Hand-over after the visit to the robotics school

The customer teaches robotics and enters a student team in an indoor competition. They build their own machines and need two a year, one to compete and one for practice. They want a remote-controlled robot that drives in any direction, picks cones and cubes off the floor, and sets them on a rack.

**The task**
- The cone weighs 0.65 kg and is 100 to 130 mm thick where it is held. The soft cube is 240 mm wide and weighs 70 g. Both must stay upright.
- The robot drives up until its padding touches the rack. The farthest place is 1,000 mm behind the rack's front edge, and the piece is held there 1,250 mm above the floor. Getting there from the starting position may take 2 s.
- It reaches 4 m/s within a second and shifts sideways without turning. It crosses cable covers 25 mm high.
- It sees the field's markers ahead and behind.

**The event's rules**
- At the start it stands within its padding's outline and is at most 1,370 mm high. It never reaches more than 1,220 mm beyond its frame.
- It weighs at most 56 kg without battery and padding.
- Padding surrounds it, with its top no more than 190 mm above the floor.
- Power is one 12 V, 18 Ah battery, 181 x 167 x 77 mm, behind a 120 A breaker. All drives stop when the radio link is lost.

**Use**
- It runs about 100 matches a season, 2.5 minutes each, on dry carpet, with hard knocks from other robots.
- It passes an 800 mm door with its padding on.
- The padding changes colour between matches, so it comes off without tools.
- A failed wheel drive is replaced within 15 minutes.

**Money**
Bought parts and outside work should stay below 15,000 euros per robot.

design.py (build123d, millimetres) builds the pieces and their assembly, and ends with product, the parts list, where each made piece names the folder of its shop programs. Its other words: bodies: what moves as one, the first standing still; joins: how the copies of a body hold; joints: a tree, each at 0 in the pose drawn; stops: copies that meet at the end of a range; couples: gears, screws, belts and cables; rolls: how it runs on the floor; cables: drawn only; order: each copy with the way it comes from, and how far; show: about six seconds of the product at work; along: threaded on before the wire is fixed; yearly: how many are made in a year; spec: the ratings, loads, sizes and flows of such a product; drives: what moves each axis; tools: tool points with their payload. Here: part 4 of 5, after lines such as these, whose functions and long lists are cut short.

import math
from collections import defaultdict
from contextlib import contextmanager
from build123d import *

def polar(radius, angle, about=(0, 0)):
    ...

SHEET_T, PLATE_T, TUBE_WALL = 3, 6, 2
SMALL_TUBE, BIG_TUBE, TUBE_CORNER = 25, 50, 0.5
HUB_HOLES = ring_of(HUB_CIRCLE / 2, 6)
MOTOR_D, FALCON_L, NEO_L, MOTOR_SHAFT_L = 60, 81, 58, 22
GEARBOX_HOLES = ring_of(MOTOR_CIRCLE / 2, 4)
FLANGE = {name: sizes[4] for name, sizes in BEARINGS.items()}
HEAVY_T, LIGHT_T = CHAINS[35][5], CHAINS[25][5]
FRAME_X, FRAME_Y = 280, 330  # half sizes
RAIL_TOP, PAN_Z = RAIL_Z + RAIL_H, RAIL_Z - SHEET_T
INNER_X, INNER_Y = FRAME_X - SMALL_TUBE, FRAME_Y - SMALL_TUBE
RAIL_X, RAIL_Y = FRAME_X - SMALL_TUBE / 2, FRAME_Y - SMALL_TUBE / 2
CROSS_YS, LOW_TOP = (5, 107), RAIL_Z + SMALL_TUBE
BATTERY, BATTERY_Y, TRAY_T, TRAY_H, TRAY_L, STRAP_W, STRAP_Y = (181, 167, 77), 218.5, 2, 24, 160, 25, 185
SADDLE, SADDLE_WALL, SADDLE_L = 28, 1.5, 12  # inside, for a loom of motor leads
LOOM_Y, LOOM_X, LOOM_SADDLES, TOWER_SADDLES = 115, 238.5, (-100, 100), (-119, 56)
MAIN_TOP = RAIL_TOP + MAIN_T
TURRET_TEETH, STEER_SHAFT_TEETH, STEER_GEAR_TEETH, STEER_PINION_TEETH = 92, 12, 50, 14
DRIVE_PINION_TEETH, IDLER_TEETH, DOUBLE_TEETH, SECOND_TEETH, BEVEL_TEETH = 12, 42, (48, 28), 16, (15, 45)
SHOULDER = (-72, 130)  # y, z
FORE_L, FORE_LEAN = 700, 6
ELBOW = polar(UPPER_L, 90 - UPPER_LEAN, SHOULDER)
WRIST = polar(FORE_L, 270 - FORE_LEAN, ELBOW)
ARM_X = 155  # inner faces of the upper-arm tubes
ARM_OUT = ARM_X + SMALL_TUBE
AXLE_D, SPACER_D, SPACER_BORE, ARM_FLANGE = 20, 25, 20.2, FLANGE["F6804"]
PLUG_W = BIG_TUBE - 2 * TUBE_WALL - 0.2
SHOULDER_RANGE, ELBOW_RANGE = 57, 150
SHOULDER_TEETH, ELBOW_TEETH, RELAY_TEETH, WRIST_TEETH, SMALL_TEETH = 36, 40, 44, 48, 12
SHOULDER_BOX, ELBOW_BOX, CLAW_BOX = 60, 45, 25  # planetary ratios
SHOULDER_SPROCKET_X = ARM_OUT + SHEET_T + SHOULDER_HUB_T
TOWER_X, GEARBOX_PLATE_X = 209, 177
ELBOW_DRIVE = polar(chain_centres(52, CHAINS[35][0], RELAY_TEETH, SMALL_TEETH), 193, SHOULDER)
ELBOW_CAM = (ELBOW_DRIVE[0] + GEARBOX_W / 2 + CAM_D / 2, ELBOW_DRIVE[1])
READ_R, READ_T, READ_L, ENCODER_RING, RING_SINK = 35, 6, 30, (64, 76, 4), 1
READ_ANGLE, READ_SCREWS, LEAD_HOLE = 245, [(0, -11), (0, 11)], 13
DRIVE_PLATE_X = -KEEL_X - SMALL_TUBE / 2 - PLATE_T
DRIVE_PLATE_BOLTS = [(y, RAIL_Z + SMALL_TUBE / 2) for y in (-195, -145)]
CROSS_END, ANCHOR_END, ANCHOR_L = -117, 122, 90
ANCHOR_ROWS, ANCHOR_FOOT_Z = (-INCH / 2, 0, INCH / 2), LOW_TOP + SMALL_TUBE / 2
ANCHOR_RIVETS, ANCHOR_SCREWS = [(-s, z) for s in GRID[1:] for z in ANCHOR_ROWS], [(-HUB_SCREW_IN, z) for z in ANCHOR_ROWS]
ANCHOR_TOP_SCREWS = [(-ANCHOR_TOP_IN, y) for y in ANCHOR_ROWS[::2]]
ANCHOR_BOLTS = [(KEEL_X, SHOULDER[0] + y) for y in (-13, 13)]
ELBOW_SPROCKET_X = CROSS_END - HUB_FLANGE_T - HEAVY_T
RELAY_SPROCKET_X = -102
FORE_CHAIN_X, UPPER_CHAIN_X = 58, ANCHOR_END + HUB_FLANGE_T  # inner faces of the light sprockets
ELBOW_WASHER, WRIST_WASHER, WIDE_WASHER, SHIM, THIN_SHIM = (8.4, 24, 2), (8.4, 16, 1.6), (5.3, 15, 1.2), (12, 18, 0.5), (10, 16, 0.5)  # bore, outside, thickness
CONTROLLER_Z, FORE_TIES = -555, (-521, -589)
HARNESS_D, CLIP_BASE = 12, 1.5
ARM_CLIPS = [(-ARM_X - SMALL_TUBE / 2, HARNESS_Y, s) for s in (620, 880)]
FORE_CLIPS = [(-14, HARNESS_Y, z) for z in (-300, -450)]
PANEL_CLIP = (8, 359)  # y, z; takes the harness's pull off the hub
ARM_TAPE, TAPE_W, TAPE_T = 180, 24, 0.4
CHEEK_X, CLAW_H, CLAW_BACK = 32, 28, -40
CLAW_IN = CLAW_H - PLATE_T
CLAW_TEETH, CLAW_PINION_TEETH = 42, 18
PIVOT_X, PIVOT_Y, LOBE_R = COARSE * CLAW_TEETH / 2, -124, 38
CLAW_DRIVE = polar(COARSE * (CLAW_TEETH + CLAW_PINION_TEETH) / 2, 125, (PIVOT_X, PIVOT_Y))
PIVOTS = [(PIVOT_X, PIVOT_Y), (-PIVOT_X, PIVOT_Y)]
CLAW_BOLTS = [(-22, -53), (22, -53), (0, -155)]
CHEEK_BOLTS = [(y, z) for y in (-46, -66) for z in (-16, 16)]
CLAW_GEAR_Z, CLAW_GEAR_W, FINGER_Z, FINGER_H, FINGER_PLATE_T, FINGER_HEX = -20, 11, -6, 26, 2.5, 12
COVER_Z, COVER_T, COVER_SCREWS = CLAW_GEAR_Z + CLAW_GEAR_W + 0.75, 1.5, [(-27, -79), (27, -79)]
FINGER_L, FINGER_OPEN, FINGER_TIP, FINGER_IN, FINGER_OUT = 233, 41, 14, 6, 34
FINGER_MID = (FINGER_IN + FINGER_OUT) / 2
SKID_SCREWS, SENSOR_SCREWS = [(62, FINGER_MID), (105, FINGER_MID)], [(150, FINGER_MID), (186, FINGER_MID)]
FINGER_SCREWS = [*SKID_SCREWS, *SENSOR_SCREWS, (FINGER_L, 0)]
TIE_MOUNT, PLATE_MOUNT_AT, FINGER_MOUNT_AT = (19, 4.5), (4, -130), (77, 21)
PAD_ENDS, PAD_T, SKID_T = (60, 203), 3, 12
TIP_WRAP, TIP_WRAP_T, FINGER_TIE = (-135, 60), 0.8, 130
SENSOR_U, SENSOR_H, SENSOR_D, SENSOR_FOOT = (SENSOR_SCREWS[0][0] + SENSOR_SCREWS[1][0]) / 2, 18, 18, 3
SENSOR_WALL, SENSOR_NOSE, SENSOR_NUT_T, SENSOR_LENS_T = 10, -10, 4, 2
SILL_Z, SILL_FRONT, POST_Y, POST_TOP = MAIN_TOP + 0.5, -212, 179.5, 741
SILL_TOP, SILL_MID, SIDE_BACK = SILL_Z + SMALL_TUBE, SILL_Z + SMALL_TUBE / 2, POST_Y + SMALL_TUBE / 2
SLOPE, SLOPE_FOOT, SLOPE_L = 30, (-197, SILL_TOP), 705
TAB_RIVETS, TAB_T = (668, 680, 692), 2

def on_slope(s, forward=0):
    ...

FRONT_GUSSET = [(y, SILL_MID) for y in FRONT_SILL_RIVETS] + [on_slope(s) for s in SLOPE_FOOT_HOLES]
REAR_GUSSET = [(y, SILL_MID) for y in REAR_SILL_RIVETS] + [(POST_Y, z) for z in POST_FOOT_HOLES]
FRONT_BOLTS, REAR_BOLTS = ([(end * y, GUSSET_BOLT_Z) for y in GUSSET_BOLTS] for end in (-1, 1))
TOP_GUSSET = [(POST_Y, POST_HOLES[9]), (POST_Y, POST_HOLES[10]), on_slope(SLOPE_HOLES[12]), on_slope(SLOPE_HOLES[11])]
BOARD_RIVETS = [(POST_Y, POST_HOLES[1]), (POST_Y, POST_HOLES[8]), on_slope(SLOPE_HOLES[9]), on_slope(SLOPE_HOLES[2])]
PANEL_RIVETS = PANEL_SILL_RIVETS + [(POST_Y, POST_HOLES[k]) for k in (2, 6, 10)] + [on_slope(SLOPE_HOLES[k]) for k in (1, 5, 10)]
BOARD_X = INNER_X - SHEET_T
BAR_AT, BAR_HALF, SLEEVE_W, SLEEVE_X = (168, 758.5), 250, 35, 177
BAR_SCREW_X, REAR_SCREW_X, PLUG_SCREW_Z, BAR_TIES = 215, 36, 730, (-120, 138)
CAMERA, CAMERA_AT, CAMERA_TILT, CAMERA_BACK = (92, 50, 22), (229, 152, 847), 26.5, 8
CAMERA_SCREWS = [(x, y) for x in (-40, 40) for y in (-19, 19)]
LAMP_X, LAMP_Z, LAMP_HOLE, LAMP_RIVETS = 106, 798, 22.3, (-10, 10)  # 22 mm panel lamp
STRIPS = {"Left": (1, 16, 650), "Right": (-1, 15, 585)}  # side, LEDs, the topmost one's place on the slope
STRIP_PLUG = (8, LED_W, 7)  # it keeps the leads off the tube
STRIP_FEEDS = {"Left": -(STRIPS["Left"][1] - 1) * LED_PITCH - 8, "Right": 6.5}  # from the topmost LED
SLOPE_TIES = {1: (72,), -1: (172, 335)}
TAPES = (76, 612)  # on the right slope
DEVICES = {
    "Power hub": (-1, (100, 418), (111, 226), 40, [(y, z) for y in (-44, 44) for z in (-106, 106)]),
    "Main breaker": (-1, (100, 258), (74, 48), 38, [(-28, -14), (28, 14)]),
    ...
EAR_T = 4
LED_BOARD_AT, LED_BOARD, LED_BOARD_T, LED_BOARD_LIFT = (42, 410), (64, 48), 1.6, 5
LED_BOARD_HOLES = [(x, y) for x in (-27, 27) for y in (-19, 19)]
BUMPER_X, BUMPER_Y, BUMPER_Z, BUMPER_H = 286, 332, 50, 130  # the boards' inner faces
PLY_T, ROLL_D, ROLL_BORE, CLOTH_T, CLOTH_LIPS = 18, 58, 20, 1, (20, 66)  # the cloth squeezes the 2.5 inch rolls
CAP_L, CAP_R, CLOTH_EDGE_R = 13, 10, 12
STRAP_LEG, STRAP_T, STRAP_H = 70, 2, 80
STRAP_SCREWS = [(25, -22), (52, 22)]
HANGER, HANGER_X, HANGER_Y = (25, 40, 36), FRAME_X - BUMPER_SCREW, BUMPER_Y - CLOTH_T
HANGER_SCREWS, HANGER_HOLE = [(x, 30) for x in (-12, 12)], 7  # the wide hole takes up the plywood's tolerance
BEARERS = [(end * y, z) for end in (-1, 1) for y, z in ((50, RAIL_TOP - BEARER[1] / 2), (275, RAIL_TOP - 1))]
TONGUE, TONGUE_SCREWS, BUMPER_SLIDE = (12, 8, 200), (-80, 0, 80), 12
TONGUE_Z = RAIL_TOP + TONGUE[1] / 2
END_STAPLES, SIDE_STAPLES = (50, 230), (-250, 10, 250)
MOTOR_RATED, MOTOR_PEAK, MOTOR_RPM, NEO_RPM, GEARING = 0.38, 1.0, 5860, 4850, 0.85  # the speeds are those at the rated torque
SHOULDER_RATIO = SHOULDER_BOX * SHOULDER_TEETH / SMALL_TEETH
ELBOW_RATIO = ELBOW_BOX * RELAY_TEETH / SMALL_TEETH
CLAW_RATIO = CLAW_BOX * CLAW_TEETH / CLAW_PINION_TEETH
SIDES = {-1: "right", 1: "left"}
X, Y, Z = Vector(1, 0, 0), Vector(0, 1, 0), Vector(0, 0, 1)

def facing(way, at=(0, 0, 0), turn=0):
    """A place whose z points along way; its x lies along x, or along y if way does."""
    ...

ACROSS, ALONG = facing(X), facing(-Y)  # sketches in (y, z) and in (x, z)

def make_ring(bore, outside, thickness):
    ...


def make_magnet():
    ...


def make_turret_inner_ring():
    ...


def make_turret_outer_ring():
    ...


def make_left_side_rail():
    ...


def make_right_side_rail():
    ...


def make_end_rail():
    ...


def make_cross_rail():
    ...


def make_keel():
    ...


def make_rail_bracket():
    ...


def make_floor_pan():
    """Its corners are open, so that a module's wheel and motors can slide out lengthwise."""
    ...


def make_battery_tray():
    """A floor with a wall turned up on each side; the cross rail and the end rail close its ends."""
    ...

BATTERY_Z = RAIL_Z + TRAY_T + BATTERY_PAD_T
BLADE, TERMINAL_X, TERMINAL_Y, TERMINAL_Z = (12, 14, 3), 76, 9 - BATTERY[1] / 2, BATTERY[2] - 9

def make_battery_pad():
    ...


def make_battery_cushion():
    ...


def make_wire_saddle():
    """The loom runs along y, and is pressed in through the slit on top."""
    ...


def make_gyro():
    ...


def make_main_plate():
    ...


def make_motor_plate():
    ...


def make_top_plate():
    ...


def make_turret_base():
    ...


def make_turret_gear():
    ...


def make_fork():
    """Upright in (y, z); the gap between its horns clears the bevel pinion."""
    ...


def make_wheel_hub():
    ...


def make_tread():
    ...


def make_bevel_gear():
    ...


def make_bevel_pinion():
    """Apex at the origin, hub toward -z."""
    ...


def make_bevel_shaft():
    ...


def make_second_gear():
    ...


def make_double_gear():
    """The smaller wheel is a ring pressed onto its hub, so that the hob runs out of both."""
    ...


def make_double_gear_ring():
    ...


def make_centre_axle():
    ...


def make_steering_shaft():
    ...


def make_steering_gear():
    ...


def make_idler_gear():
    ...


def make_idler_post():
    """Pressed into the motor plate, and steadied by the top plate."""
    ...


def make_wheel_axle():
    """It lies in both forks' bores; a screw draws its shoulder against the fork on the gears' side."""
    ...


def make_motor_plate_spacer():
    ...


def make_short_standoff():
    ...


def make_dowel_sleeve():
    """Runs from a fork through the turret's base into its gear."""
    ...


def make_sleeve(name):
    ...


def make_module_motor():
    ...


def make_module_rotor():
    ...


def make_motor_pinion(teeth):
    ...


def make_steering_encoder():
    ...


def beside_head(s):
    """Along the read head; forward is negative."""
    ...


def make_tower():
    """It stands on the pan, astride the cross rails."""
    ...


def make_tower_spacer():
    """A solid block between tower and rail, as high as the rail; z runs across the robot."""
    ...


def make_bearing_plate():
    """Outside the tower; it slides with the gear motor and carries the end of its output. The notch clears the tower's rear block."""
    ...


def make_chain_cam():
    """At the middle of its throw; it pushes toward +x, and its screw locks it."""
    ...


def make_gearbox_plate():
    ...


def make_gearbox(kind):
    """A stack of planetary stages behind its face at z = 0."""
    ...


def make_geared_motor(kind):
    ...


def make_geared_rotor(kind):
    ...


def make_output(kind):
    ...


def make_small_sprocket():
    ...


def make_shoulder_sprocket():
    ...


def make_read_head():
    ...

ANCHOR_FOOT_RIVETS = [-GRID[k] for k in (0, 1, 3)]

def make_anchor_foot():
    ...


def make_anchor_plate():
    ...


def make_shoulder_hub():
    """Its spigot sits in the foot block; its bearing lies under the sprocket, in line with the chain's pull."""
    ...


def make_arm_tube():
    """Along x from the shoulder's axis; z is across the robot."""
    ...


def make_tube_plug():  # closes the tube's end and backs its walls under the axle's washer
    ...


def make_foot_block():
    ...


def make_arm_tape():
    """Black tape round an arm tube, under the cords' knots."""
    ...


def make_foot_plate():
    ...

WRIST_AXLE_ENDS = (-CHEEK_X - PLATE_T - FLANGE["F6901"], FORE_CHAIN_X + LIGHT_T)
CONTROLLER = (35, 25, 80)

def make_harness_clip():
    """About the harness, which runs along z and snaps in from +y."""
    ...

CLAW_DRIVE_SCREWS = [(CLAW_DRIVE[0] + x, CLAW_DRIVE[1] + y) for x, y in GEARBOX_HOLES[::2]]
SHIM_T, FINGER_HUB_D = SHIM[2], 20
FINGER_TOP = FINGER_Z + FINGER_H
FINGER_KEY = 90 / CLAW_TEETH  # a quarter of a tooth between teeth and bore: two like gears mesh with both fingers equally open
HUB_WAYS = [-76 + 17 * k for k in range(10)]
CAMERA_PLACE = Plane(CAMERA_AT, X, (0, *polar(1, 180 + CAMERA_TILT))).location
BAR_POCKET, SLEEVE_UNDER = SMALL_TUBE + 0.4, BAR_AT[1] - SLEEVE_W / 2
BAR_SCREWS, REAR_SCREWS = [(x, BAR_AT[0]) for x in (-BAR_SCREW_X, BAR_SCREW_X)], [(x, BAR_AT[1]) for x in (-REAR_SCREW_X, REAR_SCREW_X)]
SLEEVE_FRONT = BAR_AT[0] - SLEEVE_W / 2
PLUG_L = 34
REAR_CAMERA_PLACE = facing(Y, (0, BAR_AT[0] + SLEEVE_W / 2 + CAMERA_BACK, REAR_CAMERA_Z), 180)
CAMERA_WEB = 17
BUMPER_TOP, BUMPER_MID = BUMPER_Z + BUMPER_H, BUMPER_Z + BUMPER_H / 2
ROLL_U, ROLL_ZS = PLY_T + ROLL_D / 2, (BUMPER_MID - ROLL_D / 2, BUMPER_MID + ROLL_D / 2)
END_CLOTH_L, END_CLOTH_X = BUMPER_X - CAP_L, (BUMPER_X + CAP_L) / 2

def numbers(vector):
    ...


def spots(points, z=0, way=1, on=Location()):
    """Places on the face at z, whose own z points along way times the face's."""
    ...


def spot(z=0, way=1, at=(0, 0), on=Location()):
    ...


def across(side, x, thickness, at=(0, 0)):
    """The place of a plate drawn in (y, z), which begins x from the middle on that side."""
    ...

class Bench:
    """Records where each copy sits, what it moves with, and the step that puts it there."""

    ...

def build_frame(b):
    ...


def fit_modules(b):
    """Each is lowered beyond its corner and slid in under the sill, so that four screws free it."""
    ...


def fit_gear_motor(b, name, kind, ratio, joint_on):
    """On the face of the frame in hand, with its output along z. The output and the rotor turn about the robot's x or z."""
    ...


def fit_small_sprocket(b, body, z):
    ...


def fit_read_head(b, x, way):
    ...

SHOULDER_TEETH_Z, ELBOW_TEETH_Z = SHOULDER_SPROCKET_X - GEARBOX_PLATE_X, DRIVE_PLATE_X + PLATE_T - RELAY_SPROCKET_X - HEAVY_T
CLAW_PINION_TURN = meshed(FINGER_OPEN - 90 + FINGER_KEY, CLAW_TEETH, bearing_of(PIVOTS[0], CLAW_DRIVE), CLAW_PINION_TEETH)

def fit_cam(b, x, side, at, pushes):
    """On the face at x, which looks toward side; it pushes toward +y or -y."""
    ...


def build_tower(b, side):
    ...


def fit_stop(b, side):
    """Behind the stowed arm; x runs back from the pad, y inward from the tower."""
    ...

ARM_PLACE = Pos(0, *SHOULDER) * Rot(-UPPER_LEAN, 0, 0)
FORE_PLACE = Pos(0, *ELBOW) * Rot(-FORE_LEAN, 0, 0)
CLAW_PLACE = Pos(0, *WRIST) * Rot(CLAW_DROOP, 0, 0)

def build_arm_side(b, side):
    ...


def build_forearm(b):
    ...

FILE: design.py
def build_anchor(b):
    """Riveted up on the bench; two screws from under the pan hold it to the keel."""
    box, face, drop = Pos(ANCHOR_END, *SHOULDER), BIG_TUBE / 2 + SHEET_T, ANCHOR_FOOT_Z - SHOULDER[1]
    b.put("Anchor box", box)
    b.put("Sprocket hub", spot(ANCHOR_END, 1, SHOULDER, ACROSS), X)
    with b.aside("anchor foot", -Z, 30):
        foot = b.put("Anchor foot", Pos(ANCHOR_END, SHOULDER[0], ANCHOR_FOOT_Z))
        for nut in b.insert("Sheet nut M5", spots(ANCHOR_BOLTS, LOW_TOP + TUBE_WALL), 30):
            b.join(nut, foot, "press")
    for way in (1, -1):
        b.put("Anchor plate", spot(min(way * face, way * BIG_TUBE / 2), on=box * ALONG), -way * Y)
        b.rivets(SHEET_T + TUBE_WALL, spots(ANCHOR_RIVETS + [(x, drop) for x in ANCHOR_FOOT_RIVETS], way * face, way, box * ALONG))
        b.screws(5, 12, spots(ANCHOR_SCREWS, way * face, way, box * ALONG))
    b.insert("Black screw M5x12", spots(ANCHOR_TOP_SCREWS, BIG_TUBE / 2, 1, box), 14)
    with b.within(ACROSS * Pos(*SHOULDER)):
        sprocket = b.put("Wrist sprocket", spot(UPPER_CHAIN_X), Z)
        b.screws(5, 12, spots(HUB_HOLES, UPPER_CHAIN_X + LIGHT_T))
    return sprocket


def build_arm(b):
    """Everything that rides on the two long axles, threaded on from right to left. z is the robot's x here."""
    low, high = ACROSS * Pos(*SHOULDER), ACROSS * Pos(*ELBOW)
    made = {"right": build_arm_side(b, -1)}
    b.put("Shoulder axle", low, X, 2 * TOWER_X)
    b.put("Elbow axle", high, X, 2 * ARM_OUT, "upper arm")
    b.put("Tower axle spacer", spot(-TOWER_X, on=low), -X)
    with b.within(low):
        b.put("Relay spacer", spot(ARM_FLANGE - ARM_X), Z, 400)
        with b.aside("relay", Z, 400), b.within(body="relay"):
            hub, outer = b.put("Relay hub", spot(ELBOW_SPROCKET_X + HEAVY_T)), RELAY_SPROCKET_X + HEAVY_T
            b.bearing("3804", spot(ELBOW_SPROCKET_X, -1), hub, "chassis")
            b.bearing("3804", spot(outer), hub, "chassis")
            made["relay out"] = b.put("Elbow sprocket", spot(ELBOW_SPROCKET_X), -Z)
            made["relay in"] = b.put("Relay sprocket", spot(RELAY_SPROCKET_X), Z)
            b.screws(5, 12, spots(HUB_HOLES, ELBOW_SPROCKET_X, -1))
            b.screws(5, 12, spots(HUB_HOLES, outer))
            b.join(b.put("Encoder ring", spot(outer - RING_SINK), Z), made["relay in"], "glue")
        b.put("Drive plate spacer", spot(outer + ARM_FLANGE), Z, 400)
    with b.aside("elbow drive", X, 400):
        b.put("Elbow drive plate", spot(DRIVE_PLATE_X, on=ACROSS))
        fit_read_head(b, DRIVE_PLATE_X, -1)
        with b.within(facing(-X, (DRIVE_PLATE_X + PLATE_T, *ELBOW_DRIVE))):
            made["elbow motor"] = fit_gear_motor(b, "elbow", "Elbow", ELBOW_BOX, "chassis")
            b.screws(5, 16, spots(GEARBOX_HOLES, PLATE_T))
            made["elbow pinion"] = fit_small_sprocket(b, "elbow output", ELBOW_TEETH_Z)
        fit_cam(b, DRIVE_PLATE_X + PLATE_T, 1, ELBOW_CAM, -1)
    with b.within(low):
        b.put("Long spacer", spot(DRIVE_PLATE_X + PLATE_T), Z, 320)
    with b.aside("anchor", X, 200):
        made["anchor"] = build_anchor(b)
    b.put("Elbow right spacer", spot(-ARM_X, on=high), X, 400, "upper arm")
    with b.aside("forearm", X, 400), b.within(FORE_PLACE, "forearm"):
        made["forearm"] = build_forearm(b)
    with b.within(high, "upper arm"):
        b.put("Elbow middle spacer", spot(PLUG_W / 2 + ARM_FLANGE), Z, 200)
        with b.aside("spool", Z, 200), b.within(body="spool"):
            core = b.put("Spool core", spot(FORE_CHAIN_X + LIGHT_T))
            b.bearing("F6804", spot(FORE_CHAIN_X, -1), core, "upper arm")
            b.bearing("F6804", spot(UPPER_CHAIN_X + LIGHT_T), core, "upper arm")
            b.put("Spool", spot(FORE_CHAIN_X + LIGHT_T), Z, 100)
            made["spool out"] = b.put("Wrist sprocket", spot(FORE_CHAIN_X), -Z)
            made["spool in"] = b.put("Wrist sprocket", spot(UPPER_CHAIN_X), Z)
            b.bolts(5, 90, HUB_HOLES, FORE_CHAIN_X, UPPER_CHAIN_X + LIGHT_T)
        b.put("Elbow left spacer", spot(UPPER_CHAIN_X + LIGHT_T + ARM_FLANGE), Z)
    with b.aside("left arm", X, 80):
        made["left"] = build_arm_side(b, 1)
    b.put("Tower axle spacer", spot(TOWER_X, -1, on=low), X)
    with b.within(high, "upper arm"):
        for side in (-1, 1):
            b.insert("Elbow washer", [spot(side * ARM_OUT, side)], 10)
            b.screws(8, 20, [spot(side * (ARM_OUT + ELBOW_WASHER[2]), side)])
    return made


def finger_place(side):
    return Pos(side * PIVOT_X, PIVOT_Y) * Rot(0, 0, side * FINGER_OPEN - 90)


def build_finger(b, side):
    """The right finger's layers lie upside down."""

    def layer(z, thickness):
        return spot(z) if side > 0 else spot(z + thickness, -1)

    def own(points):
        return [(u, side * v) for u, v in points]

    core = b.put("Finger core", layer(FINGER_Z + FINGER_PLATE_T, FINGER_H - 2 * FINGER_PLATE_T))
    b.put("Finger plate", layer(FINGER_Z, FINGER_PLATE_T), -Z)
    top = b.put("Finger plate", layer(FINGER_TOP - FINGER_PLATE_T, FINGER_PLATE_T), Z)
    b.join(b.put("Tie mount", spot(FINGER_TOP, 1, *own([FINGER_MOUNT_AT])), Z), top, "glue")
    b.put("Finger skid", layer(FINGER_Z - SKID_T, SKID_T), -Z)
    b.put("Sensor bracket", Pos(SENSOR_U, side * FINGER_MID, FINGER_TOP), Z)
    b.bolts(4, 45, own(SKID_SCREWS), FINGER_TOP, FINGER_Z - SKID_T)
    b.bolts(4, 35, own(SENSOR_SCREWS), FINGER_TOP + SENSOR_FOOT, FINGER_Z)
    b.bolts(4, 35, FINGER_SCREWS[-1:], FINGER_TOP, FINGER_Z)
    if side < 0:  # the left finger's bracket is empty
        with b.within(facing(-Y, (SENSOR_U, -FINGER_MID, FINGER_TOP + SENSOR_H))):
            b.step([b.copy(part, Location()) for part in ("Sensor", "Sensor lens")], Z, 20)
            for way in (1, -1):
                b.insert("Sensor nut", [spot(way * SENSOR_WALL / 2, way)], 40)
    b.join(b.put("Finger pad", Pos(0, max(side * FINGER_IN, side * (FINGER_IN - PAD_T)), FINGER_Z) * ALONG, -side * Y, 10), core, "glue")
    b.join(b.put("Tip wrap", layer(FINGER_Z, FINGER_H), "wound"), core, "glue")
    b.join(b.put("Finger tie", facing(X, (FINGER_TIE, 0, FINGER_Z + FINGER_H / 2), 90 - side * 90), "tied"), top, "tie")


def build_claw(b):
    shafts = {PIVOTS[0]: "left finger", PIVOTS[1]: "right finger", CLAW_DRIVE: "claw output"}
    bottom, gears = b.put("Claw bottom plate", spot(-CLAW_H)), {}
    for at, body in shafts.items():
        b.bearing("F6001", spot(-CLAW_IN, 1, at), bottom, body)
        b.put("Shim", spot(CLAW_GEAR_Z - SHIM_T, 1, at), Z, body=body)
    b.put("Claw body", way=Z)
    for side in (1, -1):
        with b.within(finger_place(side), f"{SIDES[side]} finger"):
            b.put("Finger shaft", way=Z)
            gears[side] = b.put("Claw gear", Rot(0, 0, FINGER_KEY), Z)
    pinion = b.put("Claw pinion", spot(at=CLAW_DRIVE) * Rot(0, 0, CLAW_PINION_TURN), Z, body="claw output")
    b.put("Gear cover", spot(COVER_Z), Z)
    b.insert("Tapping screw 2.9x9.5", spots(COVER_SCREWS, COVER_Z + COVER_T), 40)
    for side in (1, -1):
        with b.within(finger_place(side), f"{SIDES[side]} finger"):
            with b.aside(b.body, Z, 60):
                build_finger(b, side)
            b.put("Thin shim", spot(FINGER_TOP), Z)
    with b.aside("claw drive", Z, 100):
        top = b.put("Claw top plate", spot(CLAW_IN))
        for at in PIVOTS:
            b.bearing("F6800", spot(CLAW_IN, -1, at), top, shafts[at])
        with b.within(spot(CLAW_H, -1, CLAW_DRIVE)):
            motor = fit_gear_motor(b, "claw", "Claw", CLAW_BOX, "claw")
        b.screws(5, 16, spots(CLAW_DRIVE_SCREWS, CLAW_IN, -1))
        b.join(b.put("Tie mount", spot(CLAW_H, 1, PLATE_MOUNT_AT), Z), top, "glue")
    b.bolts(5, 65, CLAW_BOLTS, CLAW_H, -CLAW_H)
    cheeks = {side: b.put("Cheek", across(side, CHEEK_X, PLATE_T), side * X) for side in (-1, 1)}
    b.bolts(5, 85, CHEEK_BOLTS, CHEEK_X + PLATE_T, -CHEEK_X - PLATE_T, ACROSS)
    b.hinge("fingers", "claw", "left finger", (*PIVOTS[0], 0), Z, [1 - FINGER_OPEN, 3])
    b.hinge("right finger", "claw", "right finger", (*PIVOTS[1], 0), Z)
    b.couple("right finger", "fingers", [gears[-1], gears[1]], -1)
    b.couple("claw output", "fingers", [pinion, gears[1]], -CLAW_TEETH / CLAW_PINION_TEETH)
    b.drive("fingers", motor, CLAW_RATIO, rpm=NEO_RPM)
    return cheeks


def fit_claw(b):
    face = CHEEK_X + PLATE_T
    with b.within(CLAW_PLACE, "claw"):
        b.put("Wrist middle spacer", spot(-BIG_TUBE / 2, on=ACROSS), -Y, body="forearm")
        with b.aside("claw", -Y, 300):
            cheeks = build_claw(b)
        with b.within(ACROSS):
            for side in (-1, 1):
                b.put("Wrist inner spacer", spot(side * (BIG_TUBE / 2 + SHEET_T), side), side * Z, 20, "forearm")
                b.bearing("F6901", spot(side * face, side), cheeks[side], "forearm")
            b.put("Wrist hub", spot(face), Z, 30)
            sprocket = b.put("Wrist sprocket", spot(FORE_CHAIN_X), Z, 30)
            b.screws(5, 30, spots(HUB_HOLES, FORE_CHAIN_X + LIGHT_T))
            with b.within(body="forearm"):
                b.put("Wrist axle", way=Z, travel=110)
                b.put("Wrist outer spacer", spot(face + FLANGE["F6901"]), Z, 30)
                for side, end, washer, sizes in zip((-1, 1), WRIST_AXLE_ENDS, ("Washer M8", "Elbow washer"), (WRIST_WASHER, ELBOW_WASHER)):
                    b.insert(washer, [spot(end, side)], 10)
                    b.screws(8, 16, [spot(end + side * sizes[2], side)])
    return sprocket


def fit_chain(b, name, x, body, follows, drive, between, ratio):
    chain = b.put(name, spot(x, on=ACROSS), "wound", body=body)  # laid round open, and closed by its joining link or turnbuckle
    b.couple(follows, drive, between, ratio, belt=chain)


def fit_arm(b):
    towers = {SIDES[side]: build_tower(b, side) for side in SIDES}
    with b.aside("arm", Z, 250):
        made = build_arm(b)
    for side in SIDES:
        b.screws(10, 25, [spot(side * (TOWER_X + PLATE_T), side, SHOULDER, ACROSS)])
        fit_stop(b, side)
    b.screws(5, 35, spots(ANCHOR_BOLTS, PAN_Z, -1))
    for way, place in zip((-Y, Y), spots(DRIVE_PLATE_BOLTS, DRIVE_PLATE_X + PLATE_T + TUBE_WALL, 1, ACROSS)):
        b.insert("Screw M5x8", [place], 35, [25 * way, 200 * Z])
    made["wrist"] = fit_claw(b)
    # The elbow's chain comes from the chassis, so its motor sets the forearm's angle to the spool, which stays level.
    # The forearm turns on the upper arm's axle, beside the spool; it is hinged on the spool here to give that angle
    b.hinge("shoulder", "chassis", "upper arm", (0, *SHOULDER), X, [0, SHOULDER_RANGE])
    b.hinge("spool", "upper arm", "spool", (FORE_CHAIN_X, *ELBOW), X)
    b.hinge("elbow", "spool", "forearm", (0, *ELBOW), -X, [0, ELBOW_RANGE])
    b.hinge("wrist", "forearm", "claw", (0, *WRIST), -X)
    b.hinge("relay", "chassis", "relay", (RELAY_SPROCKET_X, *SHOULDER), X)
    for side, name in SIDES.items():
        fit_chain(b, "Shoulder chain", side * (SHOULDER_SPROCKET_X + HEAVY_T / 2), "chassis", f"{name} shoulder output", "shoulder", [towers[name][1], made[name]], SHOULDER_TEETH / SMALL_TEETH)
    fit_chain(b, "Elbow chain", ELBOW_SPROCKET_X + HEAVY_T / 2, "upper arm", "relay", "elbow", [made["relay out"], made["forearm"]], -1)
    fit_chain(b, "Elbow drive chain", RELAY_SPROCKET_X + HEAVY_T / 2, "chassis", "elbow output", "relay", [made["elbow pinion"], made["relay in"]], RELAY_TEETH / SMALL_TEETH)
    fit_chain(b, "Upper wrist chain", UPPER_CHAIN_X + LIGHT_T / 2, "upper arm", "spool", "shoulder", [made["spool in"], made["anchor"]], -1)
    fit_chain(b, "Lower wrist chain", FORE_CHAIN_X + LIGHT_T / 2, "forearm", "wrist", "elbow", [made["wrist"], made["spool out"]], -1)
    b.drive("shoulder", towers["left"][0], SHOULDER_RATIO, motors=2)
    b.drive("elbow", made["elbow motor"], ELBOW_RATIO)


HARNESS_CLIP_X = CLIP_BASE + HARNESS_D / 2 - BOARD_X


def device_place(side, at):
    return facing(-side * X, (side * BOARD_X, *at), 180 if side > 0 else 0)


# What stands on a device in another colour: name, place
FITTINGS = {
    "Power hub": [("Hub levers", Pos(x, 0, 26)) for x in (-42, 42)],
    "Main breaker": [("Trip button", Pos(12.5, 0, 26))],
    "Battery socket": [("Battery plug", Location())],
    "Network switch": [("Switch terminals", Pos(12, 0, 22))],
}


def build_electronics(b, side):
    panel = b.put("Control panel" if side > 0 else "Power panel", across(side, BOARD_X, SHEET_T))

    def fasten(d, length, points, head):
        for nut in b.insert(f"Sheet nut M{d}", spots(points, -SHEET_T, -1), 5):
            b.join(nut, panel, "press")
        b.screws(d, length, spots(points, head))

    for name, (its_side, at, _, _, ears) in DEVICES.items():
        if its_side == side:
            with b.within(device_place(side, at)):
                b.step([b.copy(*part) for part in [(name, Location()), *FITTINGS.get(name, [])]], Z, 60)
                fasten(4, 10, ears, EAR_T)
    if side > 0:
        with b.within(device_place(side, LED_BOARD_AT)):
            b.each("Board spacer", spots(LED_BOARD_HOLES), Z)
            b.put("LED board", spot(LED_BOARD_LIFT), Z)
            fasten(3, 12, LED_BOARD_HOLES, LED_BOARD_LIFT + LED_BOARD_T)
    else:
        b.join(b.put("Harness clip", Plane((HARNESS_CLIP_X, *PANEL_CLIP), Z, Y).location, X), panel, "glue")


def slope_face(side):
    """The slope's front face: x runs up it, z forward."""
    return facing(X, (side * RAIL_X, *SLOPE_FOOT), 90 - SLOPE) * Pos(0, SMALL_TUBE / 2) * Rot(-90, 0, 0)


def build_side(b, side):
    x, inward, grip = side * RAIL_X, -side * X, SHEET_T + TUBE_WALL
    b.put("Sill", facing(X, (x, 0, SILL_MID)))
    b.put("Post", facing(X, (x, POST_Y, 0), 90), Z)
    slope = b.put("Slope", facing(X, (x, *SLOPE_FOOT), 90 - SLOPE), -Y)
    for where, points, faces in (("Front", FRONT_GUSSET, (-1, 1)), ("Rear", REAR_GUSSET, (-1, 1)), ("Top", TOP_GUSSET, (-1,))):
        for face in faces:
            start, way = RAIL_X + face * SMALL_TUBE / 2, side * face
            plate = b.put(f"{where} gusset", across(side, min(start, start + face * SHEET_T), SHEET_T), way * X, 20)
            for rivet in b.rivets(grip, spots(points, side * (start + face * SHEET_T), way, ACROSS)):
                b.join(rivet, plate, "stake")  # a blind rivet, upset by its mandrel
    with b.aside(f"{SIDES[side]} electronics", inward, 30):
        build_electronics(b, side)
    b.rivets(grip, spots(BOARD_RIVETS, side * BOARD_X, -side, ACROSS))
    name = SIDES[side].capitalize()
    with b.within(slope_face(side)):
        b.put("Slope tab", way=Z)
        b.rivets(TAB_T + TUBE_WALL, spots([(s, 0) for s in TAB_RIVETS], TAB_T))
        b.join(b.put(f"{name} LED strip", Pos(STRIPS[name][2], 0), Z), slope, "glue")
        for s in TAPES if side < 0 else ():
            b.join(b.put("Tape", Pos(s, 0), Z), slope, "glue")


CAMERA_PLACES = {"Left": CAMERA_PLACE, "Right": Pos(-2 * CAMERA_AT[0], 0) * CAMERA_PLACE, "Rear": REAR_CAMERA_PLACE}


def build_top_bar(b):
    back = BAR_AT[0] + SMALL_TUBE / 2
    bar = b.put("Top bar", Pos(0, *BAR_AT))
    for name, way, travel in (("Rear", -X, 330), ("Left", X, 90), ("Right", -X, 90)):
        b.put(f"{name} camera bracket", way=way, travel=travel)
    b.insert("Tapping screw 4.2x16", spots(BAR_SCREWS, SLEEVE_UNDER, -1), 20)
    b.insert("Tapping screw 4.2x16", spots(REAR_SCREWS, -SLEEVE_FRONT, 1, ALONG), 20)
    for tie in b.each("Bar tie", [spot(x, 1, BAR_AT, ACROSS) for x in BAR_TIES], "tied"):
        b.join(tie, bar, "tie")
    for place in CAMERA_PLACES.values():
        b.insert("Camera", [place], 30)
        b.insert("Tapping screw 2.9x25", spots(CAMERA_SCREWS, CAMERA_WEB, 1, place), 35)
    with b.within(Pos(LAMP_X, back) * ALONG):
        bracket = b.put("Lamp bracket", spot(-TAB_T), -Z)
        for rivet in b.rivets(TAB_T + TUBE_WALL, spots([(x, BAR_AT[1]) for x in LAMP_RIVETS], -TAB_T, -1)):
            b.join(rivet, bracket, "stake")  # a blind rivet
        b.put("Lamp lens", Pos(0, LAMP_Z), Z, 30)
        b.put("Lamp body", Pos(0, LAMP_Z), -Z, 30)


def fit_sides(b):
    for side, name in SIDES.items():
        with b.aside(f"{name} side frame", Z, 1100):
            build_side(b, side)
        for end, points in ((-1, FRONT_BOLTS), (1, REAR_BOLTS)):
            b.screws(5, 40, spots(points, side * (FRAME_X + SHEET_T), side, ACROSS))
            b.insert("Nut M5", spots(points, side * BOARD_X, -side, ACROSS), 11, [end * 250 * Y])
    with b.aside("top bar", [(PLUG_L + 1) * Z, 250 * Y]):
        build_top_bar(b)
    b.insert("Tapping screw 4.2x16", [facing(Y, (side * RAIL_X, SIDE_BACK, PLUG_SCREW_Z)) for side in SIDES], 20)
    for side in SIDES:
        b.put("Side panel", across(side, FRAME_X, SHEET_T), side * X)
        b.rivets(SHEET_T + TUBE_WALL, spots(PANEL_RIVETS, side * (FRAME_X + SHEET_T), side, ACROSS))
        b.each("Slope tie", [slope_face(side) * Plane((s, 0, -SMALL_TUBE / 2), Y, X).location for s in SLOPE_TIES[side]], "tied")


def build_bumper(b):
    """The left half; the right one is the same, turned round."""
    board = b.put("Side board", facing(X, (BUMPER_X, 0, BUMPER_MID)))
    for pad in b.each("Bumper pad", spots(BEARERS, FRAME_X, 1, ACROSS), -X, 15):
        b.join(pad, board, "glue")
    b.put("Bumper tongue", facing(X, (BUMPER_X - TONGUE[0], 0, TONGUE_Z)), -X, 15)
    through = [(y, TONGUE_Z) for y in TONGUE_SCREWS]
    b.insert("Wide washer M5", spots(through, BUMPER_X + PLY_T, 1, ACROSS), 10)
    b.screws(5, 30, spots(through, BUMPER_X + PLY_T + WIDE_WASHER[2], 1, ACROSS))
    lips = (BUMPER_Z + CLOTH_LIPS[0] - 8, BUMPER_TOP - CLOTH_LIPS[1] + 8)
    for end in (-1, 1):
        b.put("End board", Pos(0, max(end * BUMPER_Y, end * (BUMPER_Y + PLY_T)), BUMPER_MID) * ALONG, end * Y)
        with b.within(Pos(BUMPER_X, end * BUMPER_Y, BUMPER_MID) * Rot(0, 0, min(end, 0) * 90)):
            b.put("Corner strap", way=(X + Y).normalized())
            b.insert("Tapping screw 4.2x16", spots([(-s, z) for s, z in STRAP_SCREWS], PLY_T + STRAP_T, 1, ACROSS), 20)
            b.insert("Tapping screw 4.2x16", spots([(-s, z) for s, z in STRAP_SCREWS], -PLY_T - STRAP_T, -1, ALONG), 20)
    for z in ROLL_ZS:
        b.put("Foam roll", spot(z), X, 400)
    # The cover is sewn into one, pulled over the rolls and stapled; its panels are put on one by one here
    side_cloth = b.put("Side cloth", Pos(BUMPER_X, 0) * Rot(0, 0, -90), "wound")
    b.insert("Staple", spots([(y, z) for y in SIDE_STAPLES for z in lips], BUMPER_X - CLOTH_T, -1, ACROSS), 12)
    for end in (-1, 1):
        corner = b.put("Corner cloth", Pos(BUMPER_X, end * BUMPER_Y) * Rot(0, 0, min(end, 0) * 90), "wound")
        cloth = b.put("End cloth", Pos(END_CLOTH_X, end * BUMPER_Y) * Rot(0, 0, min(end, 0) * 180), "wound")
        cap = b.put("Cap cloth", Plane((CAP_L, end * BUMPER_Y, max(end, 0) * 2 * BUMPER_MID), end * Y, -X).location, -X)
        for pair in ((side_cloth, corner), (corner, cloth), (cloth, cap)):
            b.join(*pair, "sew")
        b.insert("Staple", spots([(x, z) for x in END_STAPLES for z in lips], -end * (BUMPER_Y - CLOTH_T), end, ALONG), 12)
        with b.within(Pos(HANGER_X, end * HANGER_Y, MAIN_TOP) * Rot(0, 0, max(end, 0) * 180)):
            b.put("Bumper hanger", way=Y)
            b.insert("Tapping screw 4.2x16", spots(HANGER_SCREWS, -SHEET_T, -1, ALONG), 20)


def build_robot():
    b = Bench()
    build_frame(b)
    fit_arm(b)
    fit_sides(b)
    fit_modules(b)
    with b.aside("battery", Z, 120), b.within(Pos(0, BATTERY_Y, BATTERY_Z)):
        battery = b.put("Battery")
        for boot in b.each("Terminal boot", [Pos(side * TERMINAL_X, TERMINAL_Y, TERMINAL_Z) for side in SIDES], -Y, 20):
            b.join(boot, battery, "press")
    b.join(b.put("Battery strap", Pos(0, STRAP_Y), "threaded"), battery, "tie")  # drawn tight by its cam buckle
    for turn, name in ((0, "left"), (180, "right")):
        with b.within(Rot(0, 0, turn)), b.aside(f"{name} bumper", [BUMPER_SLIDE * X, 1100 * Z]):
            build_bumper(b)
    b.insert("Thumb screw", spots([(x * HANGER_X, y * RAIL_Y) for x in (-1, 1) for y in (-1, 1)], MAIN_TOP + SHEET_T), 20)
    return b


ROBOT = build_robot()


def copies(name, piece):
    return [place * piece for place in ROBOT.places[name]]


# 12 V rail: the 18 Ah battery, through 6 AWG leads, its plug and the 120 A main breaker to the power hub. Tripping the breaker cuts every drive.
#   Eight module motors, two shoulder motors, the elbow motor: each has its controller and encoder built in, a 40 A way, and 12 AWG red and black.
#   Claw motor: a 40 A way, through the red harness to its controller on the forearm, then three phases and its encoder lead in one sleeve.
#   Robot controller (10 A way); voltage regulator, LED board and each camera (5 A ways): 18 AWG red and black. These all run down to 6 V.
#   Steering encoders, read heads and gyro: a 5 A way, by two cores of the CAN trunk. The right finger's sensor: a 5 A way, by two cores of the harness.
#   Signal lamp: 12 V, 0.1 A from the robot controller. In all, the hub's twelve 40 A and eight small ways are used.
# Regulated 12 V rail, 2 A: the voltage regulator holds it for the radio and the network switch while the motors pull the battery down.
# 5 V rail: the LED board's converter, 2 A, to both strips; their data comes from the robot controller through the board's buffer.
#   The board's 12 V plug is a JST VH, which takes 18 AWG and fits no other socket; the strips' and the data leads are 22 AWG, in JST XH plugs.
# CAN, 1 Mbit/s: one chain without stubs, in a yellow four-core trunk that goes into each device and out again. From the robot controller (120 ohm): left shoulder motor,
#   rear left module, left read head, front left module, elbow motor, elbow read head, gyro, and back along the right side in the opposite order to the hub.
#   There its pair is spliced to the harness, goes out to the claw's controller, and comes back on a second pair to the hub's CAN terminals (120 ohm).
# The claw's controller reads the sensor, by a three-core lead.
# Ethernet: the robot controller's one port to the radio; the radio's second port and the three cameras to the switch. The controller's USB socket stays free for service.
# No joint has a brake. Disabled, or without its radio, the robot's controllers stay live and short the windings, and the arm sinks slowly.
# The breaker is for service and faults, with the arm stowed: it opens the windings, and a raised arm then falls onto its padded stops.

RED_WIRE, BLACK_WIRE, CAN_WIRE, ORANGE_WIRE, SLEEVING, CORD = "#b01e1e rubber", "black rubber", "#c8c030 rubber", "#e8661e rubber", "#d83a22 rubber", "white fabric"
WIRE_D = {18: 2, 22: 1.6}  # over the insulation, by AWG
LANE = 3.4
LANES = iter([Vector(i, j, i - j) * LANE for j in range(-3, 4) for i in range(-3, 4) if abs(i - j) <= 3])
CABLES = []


def on(body, points, place=Location()):
    return [[body, numbers((place * Pos(*at)).position)] for at in points]


def cable(d, finish, *runs):
    """A run is a point on the chassis, or a list from on()."""
    through = [stop for run in runs for stop in (run if isinstance(run, list) else on("chassis", [run]))]
    CABLES.append({"d": d, "finish": finish, "through": through})


def shifted(points, by):
    return [tuple(Vector(at) + by) for at in points]


def pair(*points, poles=(2 * X, 3 * X), awg=18):
    """A red and a black lead, side by side. poles: from the first and the last point to the red lead's terminals."""
    for way, finish in ((1, RED_WIRE), (-1, BLACK_WIRE)):
        cable(WIRE_D[awg], finish, *shifted(points[:1], poles[0] * way), *shifted(points[1:-1], Vector(0.6, 0.6, 0.6) * way), *shifted(points[-1:], poles[1] * way))


def into_strip(name):
    return (STRIPS[name][0] * RAIL_X, *on_slope(STRIPS[name][2] + STRIP_FEEDS[name], SMALL_TUBE / 2 + STRIP_PLUG[2]))


def mirrored(points, side):
    return [(side * x, y, z) for x, y, z in points]


LOOM_Z, SIDE_LOOM_Z = (base + SADDLE_WALL + SADDLE / 2 for base in (LOW_TOP, RAIL_TOP))


def along_loom(*xs):
    """Through the saddles on the rear cross rail."""
    return [(x, LOOM_Y, LOOM_Z) for x in xs]


def along_side(side, *ys):
    """Through the saddles on a tower's blocks, with the tower between the leads and the chain."""
    return [(side * LOOM_X, y, SIDE_LOOM_Z) for y in ys]


TO_MIDDLE = [(-218, 120, 120), (-170, LOOM_Y, 96), *along_loom(-118, -82)]


def trunk(side):
    """From the foot of the hub's wires across to a side, behind the shoulder's motors."""
    return [(-228, 126, 140)] if side < 0 else TO_MIDDLE + along_loom(0, 82, 118)


def corridor(side):
    """Forward between a tower and its side frame."""
    return trunk(side) + [(170, 116, 94), (215, 122, 104), (236, 104, 114)] * (side > 0) + along_side(side, 74, 38, -30, -101, -131)


def hub_way(row, way, x):
    """Out of a way in the hub's front (-1) or rear (1) row; the front row's wires arch over the hub."""
    y, z = DEVICES["Power hub"][1]
    edge, z = y + row * DEVICES["Power hub"][2][0] / 2, z + HUB_WAYS[way]
    if row > 0:
        return [(x, edge, z), (x + 2, edge + 22, z), (x + 8, edge + 28 + 3 * way, z - 40)]
    return [(x, edge, z), (x + 4, edge - 34 + 2 * way, z + 12), (x + 16, edge - 30 + 3 * way, 540 - way), (x + 20, y, 580 - 3 * way), (x + 20, 190 - 2 * way, 550 - 2 * way), (x + 14, 232 - 3 * way, 470)]


DOWN = [(-230, 186, 320), (-233, 160, 220)]
MOTOR_LEADS = []  # the shared way, then the motor's own
for side in SIDES:
    from_hub = [(-205, 120, 104)] * (side < 0)
    MOTOR_LEADS += [
        (trunk(side), from_hub + mirrored([(178 - side * 12, 122, 90), (178, 138, 84), (178, 151.5, 82)], side)),
        (trunk(side), from_hub + [(-155, 120, 92)] * (side < 0) + mirrored([(138, 132, 88), (126, 160, 87), (123, 185, 86), (124, 199, 86)], side)),
        (corridor(side), mirrored([(226, -149, 96), (213, -154, 87), (201, -162, 86)], side)),
        (corridor(side), mirrored([(228, -150, 86), (205, -146, 62), (175, -143, 59), (143, -158, 59), (132, -182, 60), (131.5, -198, 61)], side)),
        (TO_MIDDLE, [(side * 30 - 18, 114, 104), (side * 30 - 2, 104, 122), (side * 30, 86, 126)]),
    ]
MOTOR_LEADS.append((TO_MIDDLE, [(-35, 108, 88), (-4, 80, 84), (4, 20, 86), (8, -100, 86), (40, -122, 96), (52, -143, 100)]))
HUB_PLACES = [(1, way) for way in range(4, 10)] + [(-1, way) for way in range(5, 10)]
for (row, way), (shared, own) in zip(HUB_PLACES, MOTOR_LEADS):
    for k, finish in enumerate((RED_WIRE, BLACK_WIRE)):
        cable(3.3, finish, *hub_way(row, way, -240 + 5 * k), *shifted(DOWN + shared, next(LANES)), *shifted(own, Z * LANE * k))

cable(8, RED_WIRE, (-76, 144, 122), (-80, 142, 165), (-130, 136, 200), (-200, 112, 212), (-228, 60, 192), (-241, 24, 174), (-244, -3, 190), (-244, -7, 215))
cable(8, BLACK_WIRE, (76, 144, 122), (70, 142, 165), (0, 140, 195), (-120, 134, 188), (-205, 112, 196), (-229, 55, 176), (-240, 6, 160), (-244, -19, 182), (-244, -23, 215))
cable(8, RED_WIRE, (-244, -7, 296), (-238, 2, 322), (-208, 32, 312), (-196, 85, 250), (-202, 124, 243), (-226, 128, 244))
cable(8, BLACK_WIRE, (-244, -23, 296), (-236, -16, 328), (-200, 22, 332), (-192, 80, 328), (-202, 116, 318), (-226, 120, 316))

cable(8, RED_WIRE, (-226, 72, 272), (-200, 72, 272), (-192, 76, 296), (-204, 80, 316), (-226, 80, 316))


def small_way(k):
    """Out of one of the hub's small ways, on its lower front edge, and down in front of the breaker."""
    x, z = -246 + 7 * (k % 3), 311 + 7 * (k // 3)
    return [(x, 44.5, z), (x + 1, 33 - 3 * (k // 3), z - 14), (x + 4, 37 - 4 * (k // 3), 225)]


BELOW_HUB = [(-226, 90, 204), (-226, 122, 160)]
LEFT_RISER = [(210, 135, 200), (210, 150, 330)]


def to_left(k):
    return [*small_way(k), *BELOW_HUB, *shifted(trunk(1), next(LANES)), (170, 116, 102), (200, 124, 140)]


pair(*to_left(1), *LEFT_RISER, (214, 116, 362), (240, 113, 364))  # robot controller
pair(*to_left(2), LEFT_RISER[0], (208, 118, 252), (208, 40, 270), (222, -4, 277), (238, -11, 277), poles=(2 * X, 3 * Z))  # voltage regulator
pair(*to_left(3), *shifted(LEFT_RISER, 4 * Y - 4 * X), (208, 100, 385), (224, 70, 399), (240, 66, 402.5), poles=(2 * X, 2 * Z))  # LED board
pair((238, -57, 268), (216, -60, 284), (206, -20, 350), (206, 70, 400), (212, 104, 408), (223, 110, 408), poles=(3 * Z, 3 * Z))  # network switch
pair((238, -57, 286), (220, -58, 300), (208, -20, 358), (204, 100, 445), (212, 165, 474), (222, 168, 498), (237, 146, 500), poles=(3 * Z, 3 * X))  # radio


def from_head(x, end, k, turn=90):
    """Out of a read head's front (-1) or rear (1) end, and round toward +x, away from its chain; k: one of its two leads."""
    r = 13
    return [(x + r - dx, *polar(2.2 * k, READ_ANGLE, beside_head(end * (READ_L / 2 + s)))) for dx, s in (polar(r, a) for a in range(0, turn + 1, 30))]


def can_side(side, first):
    """The trunk's hops along one side: shoulder motor, rear module, read head, front module. first: the way to that side."""
    head, inner, outer = TOWER_X - READ_T / 2, Vector(0, 11, -8), Vector(0, 11, 11)
    hops = [
        [(165, 122, 106), *shifted(along_loom(118, 82), outer), (54, 120, 108), (38, 104, 122), (36, 86, 125)],
        [(42, 86, 130), (44, 102, 126), (58, 120, 100), *shifted(along_loom(85, 108), inner), (124, 138, 81), (118, 172, 80), (119, 200.7, 79)],
        [(129, 198, 79), (130, 170, 80), (138, 138, 80), (155, 126, 80), (168, 136, 79), (170, 152.6, 79)],
        [(185, 152.3, 79), (187, 136, 83), (196, 126, 105), (200, 135, 150), (206, 170, 168), (211.8, 225, 160), (211.8, 250.2, 157)],
        [(216.2, 250.2, 157), (216.5, 225, 160), (226, 170, 168), (234, 120, 150), *along_side(1, 74, 38, -60), (235, -88, 105), *from_head(head, -1, 1, 150)[::-1]],
        [*from_head(head, -1, -1), (229, -109, 118), (232, -110, 142), (228, -135, 163), (222, -205, 166), (216.2, -250.2, 157)],
        [(211.8, -250.2, 157), (212, -225, 160), (222, -172, 164), (228, -147, 144), (224, -144, 104), (215, -153, 82), (203, -165, 79)],
        [(168, -153.2, 79), (163, -141, 77), (148, -136, 70), (134, -150, 62), (126, -178, 58), (125, -198.7, 58)],
    ]
    for k, hop in enumerate(hops):
        cable(4, CAN_WIRE, *first * (k == 0), *mirrored(hop, side))


ELBOW_HEAD = DRIVE_PLATE_X - READ_T / 2
can_side(1, [(240, 85, 364), (222, 85, 364), (207, 100, 358), (204, 138, 320), (204, 132, 200), (194, 124, 134)])
cable(4, CAN_WIRE, (118, -201.2, 58), (110, -184, 62), (96, -160, 82), (78, -132, 92), (60, -121, 96), (47, -129, 97), (45, -143.5, 97))
cable(4, CAN_WIRE, (39, -143.5, 97), (36, -127, 95), (15, -112, 90), (-30, -84, 86), (-60, -64, 85), *from_head(ELBOW_HEAD, 1, -1)[::-1])
cable(4, CAN_WIRE, *from_head(ELBOW_HEAD, 1, 1), (-55, -68, 82), (-25, -92, 77), (-4, -130, 66), (2, -205, 58), (2.2, -233, 57))
cable(4, CAN_WIRE, (-2.2, -233, 57), (-3, -220, 57), (-15, -208, 60), (-36, -210, 72), (-58, -222, 81), (-82, -224, 81), (-101.8, -224, 79))
can_side(-1, [*small_way(0), *BELOW_HUB, (-205, 122, 122)])
cable(5, ORANGE_WIRE, (237, 42, 478), (236, 12, 474), (226, -8, 448), (220, 22, 428), (224, 72, 428), (241, 88, 428), (241, 103, 428))
cable(5, ORANGE_WIRE, (237, 42, 498), (234, 6, 494), (226, -28, 440), (218, -18, 388), (214, 36, 372), (240, 39, 364))
cable(2.5, "white rubber", (238, 15, 330), (220, 8, 345), (222, 14, 395), (240, 18, 400))  # the strips' data

BAR_RUN = [(-200, 154, 780), (-172, 155, 779.5), (-120, 158, 775), (-50, 156, 779.5), (50, 160, 779.5), (110, 158, 774), (175, 155, 780)]
LEFT_DROP = [(232, 148, 780), (258, 132, 762), (252, 112, 722), (240, 118, 670), (232, 150, 580), (230, 176, 490)]


def switch_port(k):
    z = DEVICES["Network switch"][1][1] + 17 * (1 - k)
    return [(238, 180 + 5 * k, z + 22), (241, 162, z), (241, 141, z)]


cable(5, RED_WIRE, (-252, 151, 830), (-251, 156, 812), (-238, 154, 790), *BAR_RUN, *LEFT_DROP, *switch_port(0))
cable(5, RED_WIRE, (206, 151, 830), (206, 156, 812), (214, 150, 795), *shifted(LEFT_DROP, 5 * (Z - X)), *switch_port(1))
cable(5, RED_WIRE, (23, 202, 745), (23, 200, 718), (29, 184, 703), (40, 160, 716), (45, 145, 748), (45, 148, 774), (54, 162, 785), (80, 163, 783), *shifted(BAR_RUN[5:], 5 * Z + 2 * Y), (202, 148, 782), *shifted(LEFT_DROP, -5 * (Z + X)), *switch_port(2))
RIGHT_DROP = [(-232, 146, 735), (-240, 160, 660), (-240, 140, 570), (-240, 128, 531)]
pair((-200, 155.5, 821), (-203, 152, 800), (-214, 144, 770), *RIGHT_DROP)
pair((-30, 202, 735), (-34, 198, 722), (-46, 168, 726), (-57, 149, 750), (-70, 151, 773), (-120, 153, 773), (-168, 147, 744), (-205, 148, 734), *shifted(RIGHT_DROP, 4 * X))
pair((245, 155.5, 821), (238, 156, 800), (200, 157, 786), *shifted(BAR_RUN[::-1], 3 * Y + 3.5 * Z), (-222, 143, 768), *shifted(RIGHT_DROP, 8 * X))
pair((LAMP_X, 220.5, LAMP_Z), (LAMP_X + 8, 234, LAMP_Z - 6), (150, 212, 772), (190, 192, 762), (236, 194, 750), (247, 190, 690), (243, 186, 590), (218, 184, 470), (212, 150, 372), (214, 136, 338), (238, 135, 330), poles=(4 * X, 2.5 * Z))
pair((240, 18, 417.5), (232, -8, 410), (238, -70, 340), (246, -140, 240), (250, *on_slope(112, 12)), (263, *on_slope(124, 24)), into_strip("Left"), poles=(-2.5 * Z, 3 * X), awg=22)
pair((240, 66, 417.5), (216, 50, 442), (214, 45, 520), (244, *on_slope(600)), (236, *on_slope(680)), (214, 140, 768), *shifted(BAR_RUN[:1:-1], 7 * Y + 2 * Z), (-150, 149, 768), (-166, 148, 741),
     (-240, *on_slope(668, 10)), (-256, *on_slope(646, 18)), (-RAIL_X, *on_slope(606, 22)), into_strip("Right"), poles=(-2.5 * Z, 3 * X), awg=22)


def through_clips(clips, way):
    return [(x, y, z + way * s) for x, y, z in clips for s in (-12, 0, 12)]


# The sleeved harness to the claw
cable(HARNESS_D, SLEEVING, *[(HARNESS_CLIP_X, y, PANEL_CLIP[1]) for y in (44.5, PANEL_CLIP[0] + 10, PANEL_CLIP[0] - 8)], (-228, -42, 344), (-206, -92, 338), (-200, -130, 384), (-200, -124, 445),
      on("upper arm", [(-200, -52, 510), (-198, 28, 556)]), on("upper arm", [(-180, 33, 490), *through_clips(ARM_CLIPS, 1)], ARM_PLACE),
      on("upper arm", [(-183, 175, 1082), (-165, 177, 1113), (-130, 178, 1124)]), on("forearm", [(-73, 176, 1106)]),
      on("forearm", [(-14, 42, 30), (-16, 41, -60), (-16, 38, -200), *through_clips(FORE_CLIPS, -1), (0, 37, CONTROLLER_Z + CONTROLLER[2] / 2)], FORE_PLACE))
NEO_LEAD = (CLAW_DRIVE[0] - MOTOR_D / 2, CLAW_DRIVE[1], CLAW_H + 66)
# The claw motor's lead: a loop 340 long beside the wrist's axle, of which the wrist's travel draws out 255 at most
cable(HARNESS_D, SLEEVING, on("forearm", [(0, 37, CONTROLLER_Z - CONTROLLER[2] / 2), (-4, 50, 70 - FORE_L), (-39, 54, 33 - FORE_L)], FORE_PLACE),
      on("claw", [(-90, -4, 30), (-96, -24, 76), (-88, -50, 97), (-66, -77, 99), NEO_LEAD], CLAW_PLACE))
ALONG_FINGER = [(FINGER_MOUNT_AT[0] - 10, FINGER_MOUNT_AT[1], FINGER_TOP + 10), (*FINGER_MOUNT_AT, FINGER_TOP + TIE_MOUNT[1] + 2), (120, 40, 28), (150, 72, 36), *[(SENSOR_U, FINGER_MID + v, FINGER_TOP + SENSOR_H) for v in (46, 36)]]
cable(4, "dark grey rubber", on("claw", [NEO_LEAD, (-35, -96, 93), (-39, -111, 85), (-49, -135, 56)], CLAW_PLACE), on("right finger", [(u, -v, z) for u, v, z in ALONG_FINGER], CLAW_PLACE * finger_place(-1)))

# White cords, laced between the arm's feet, keep game pieces out of the chassis.
for y0, y1, s0, s1 in ((-18, -18, 160, 160), (0, 0, 162, 162), (18, 18, 160, 160), (-18, 18, 150, 135), (18, -18, 150, 120), (-6, 10, 128, 156)):
    cable(2.5, CORD, on("upper arm", [(SHEET_T - ARM_X, y0, s0), (ARM_X - SHEET_T, y1, s1)], ARM_PLACE))
cable(2.5, CORD, (-INNER_X, *on_slope(SLOPE_TIES[-1][0], 14)), on("upper arm", [(-ARM_OUT - 1, -24, ARM_TAPE)], ARM_PLACE))


if __name__ == "__main__":
    assembly = Compound(children=[
        *copies("Floor pan", make_floor_pan()),  # Floor pan
        *copies("Right side rail", make_right_side_rail()),  # Right side rail
        *copies("Left side rail", make_left_side_rail()),  # Left side rail
        *copies("End rail", make_end_rail()),  # End rail
        *copies("Cross rail", make_cross_rail()),  # Cross rail
        *copies("Keel", make_keel()),  # Keel
        *copies("Rail bracket", make_rail_bracket()),  # Rail bracket
        *copies("Wire saddle", make_wire_saddle()),  # Wire saddle
        *copies("Main plate", make_main_plate()),  # Main plate
        *copies("Turret outer ring", make_turret_outer_ring()),  # Turret outer ring
        *copies("Turret inner ring", make_turret_inner_ring()),  # Turret inner ring
        *copies("Turret base", make_turret_base()),  # Turret base
        *copies("Turret gear", make_turret_gear()),  # Turret gear
        *copies("Centre axle", make_centre_axle()),  # Centre axle
        *copies("Magnet", make_magnet()),  # Magnet
        *copies("Bevel shaft", make_bevel_shaft()),  # Bevel shaft
        *copies("Bevel pinion", make_bevel_pinion()),  # Bevel pinion
        *copies("Second gear", make_second_gear()),  # Second gear
        *copies("Fork", make_fork()),  # Fork
        *copies("Dowel sleeve", make_dowel_sleeve()),  # Dowel sleeve
        *copies("Wheel hub", make_wheel_hub()),  # Wheel hub
        *copies("Tread", make_tread()),  # Tread
        *copies("Bevel gear", make_bevel_gear()),  # Bevel gear
        *copies("Wheel axle", make_wheel_axle()),  # Wheel axle
        *copies("Wheel spacer", make_sleeve("wheel_spacer")),  # Wheel spacer
        *copies("Double gear", make_double_gear()),  # Double gear
        *copies("Double gear ring", make_double_gear_ring()),  # Double gear ring
        *copies("Steering shaft", make_steering_shaft()),  # Steering shaft
        *copies("Motor plate spacer", make_motor_plate_spacer()),  # Motor plate spacer
        *copies("Motor plate", make_motor_plate()),  # Motor plate
        *copies("Module motor", make_module_motor()),  # Module motor
        *copies("Module rotor", make_module_rotor()),  # Module rotor
        *copies("Drive pinion", make_motor_pinion(DRIVE_PINION_TEETH)),  # Drive pinion
        *copies("Steering pinion", make_motor_pinion(STEER_PINION_TEETH)),  # Steering pinion
        *copies("Short standoff", make_short_standoff()),  # Short standoff
        *copies("Steering gear", make_steering_gear()),  # Steering gear
        *copies("Gear spacer", make_sleeve("gear_spacer")),  # Gear spacer
        *copies("Idler post", make_idler_post()),  # Idler post
        *copies("Idler gear", make_idler_gear()),  # Idler gear
        *copies("Long standoff", make_sleeve("long_standoff")),  # Long standoff
        *copies("Top plate", make_top_plate()),  # Top plate
        *copies("Steering encoder", make_steering_encoder()),  # Steering encoder
        *copies("Gyro", make_gyro()),  # Gyro
        *copies("Battery tray", make_battery_tray()),  # Battery tray
        *copies("Battery pad", make_battery_pad()),  # Battery pad
        *copies("Battery cushion", make_battery_cushion()),  # Battery cushion
        *copies("Tower spacer", make_tower_spacer()),  # Tower spacer
        *copies("Gearbox plate", make_gearbox_plate()),  # Gearbox plate
        *copies("Shoulder gearbox", make_gearbox("Shoulder")),  # Shoulder gearbox
        *copies("Shoulder motor", make_geared_motor("Shoulder")),  # Shoulder motor
        *copies("Shoulder rotor", make_geared_rotor("Shoulder")),  # Shoulder rotor
        *copies("Shoulder output", make_output("Shoulder")),  # Shoulder output
        *copies("Small sprocket", make_small_sprocket()),  # Small sprocket
        *copies("Gearbox standoff", make_sleeve("gearbox_standoff")),  # Gearbox standoff
        *copies("Tower", make_tower()),  # Tower
        *copies("Bearing plate", make_bearing_plate()),  # Bearing plate
        *copies("Chain cam", make_chain_cam()),  # Chain cam
        *copies("Read head", make_read_head()),  # Read head
        *copies("Anchor foot", make_anchor_foot()),  # Anchor foot
        *copies("Anchor plate", make_anchor_plate()),  # Anchor plate
        *copies("Arm tube", make_arm_tube()),  # Arm tube
        *copies("Arm tape", make_arm_tape()),  # Arm tape
        *copies("Harness clip", make_harness_clip()),  # Harness clip
        *copies("Tube plug", make_tube_plug()),  # Tube plug
        *copies("Foot block", make_foot_block()),  # Foot block
        *copies("Foot plate", make_foot_plate()),  # Foot plate
        *copies("Shoulder hub", make_shoulder_hub()),  # Shoulder hub
        *copies("Shoulder sprocket", make_shoulder_sprocket()),  # Shoulder sprocket
        *copies("Encoder ring", make_ring(*ENCODER_RING)),  # Encoder ring
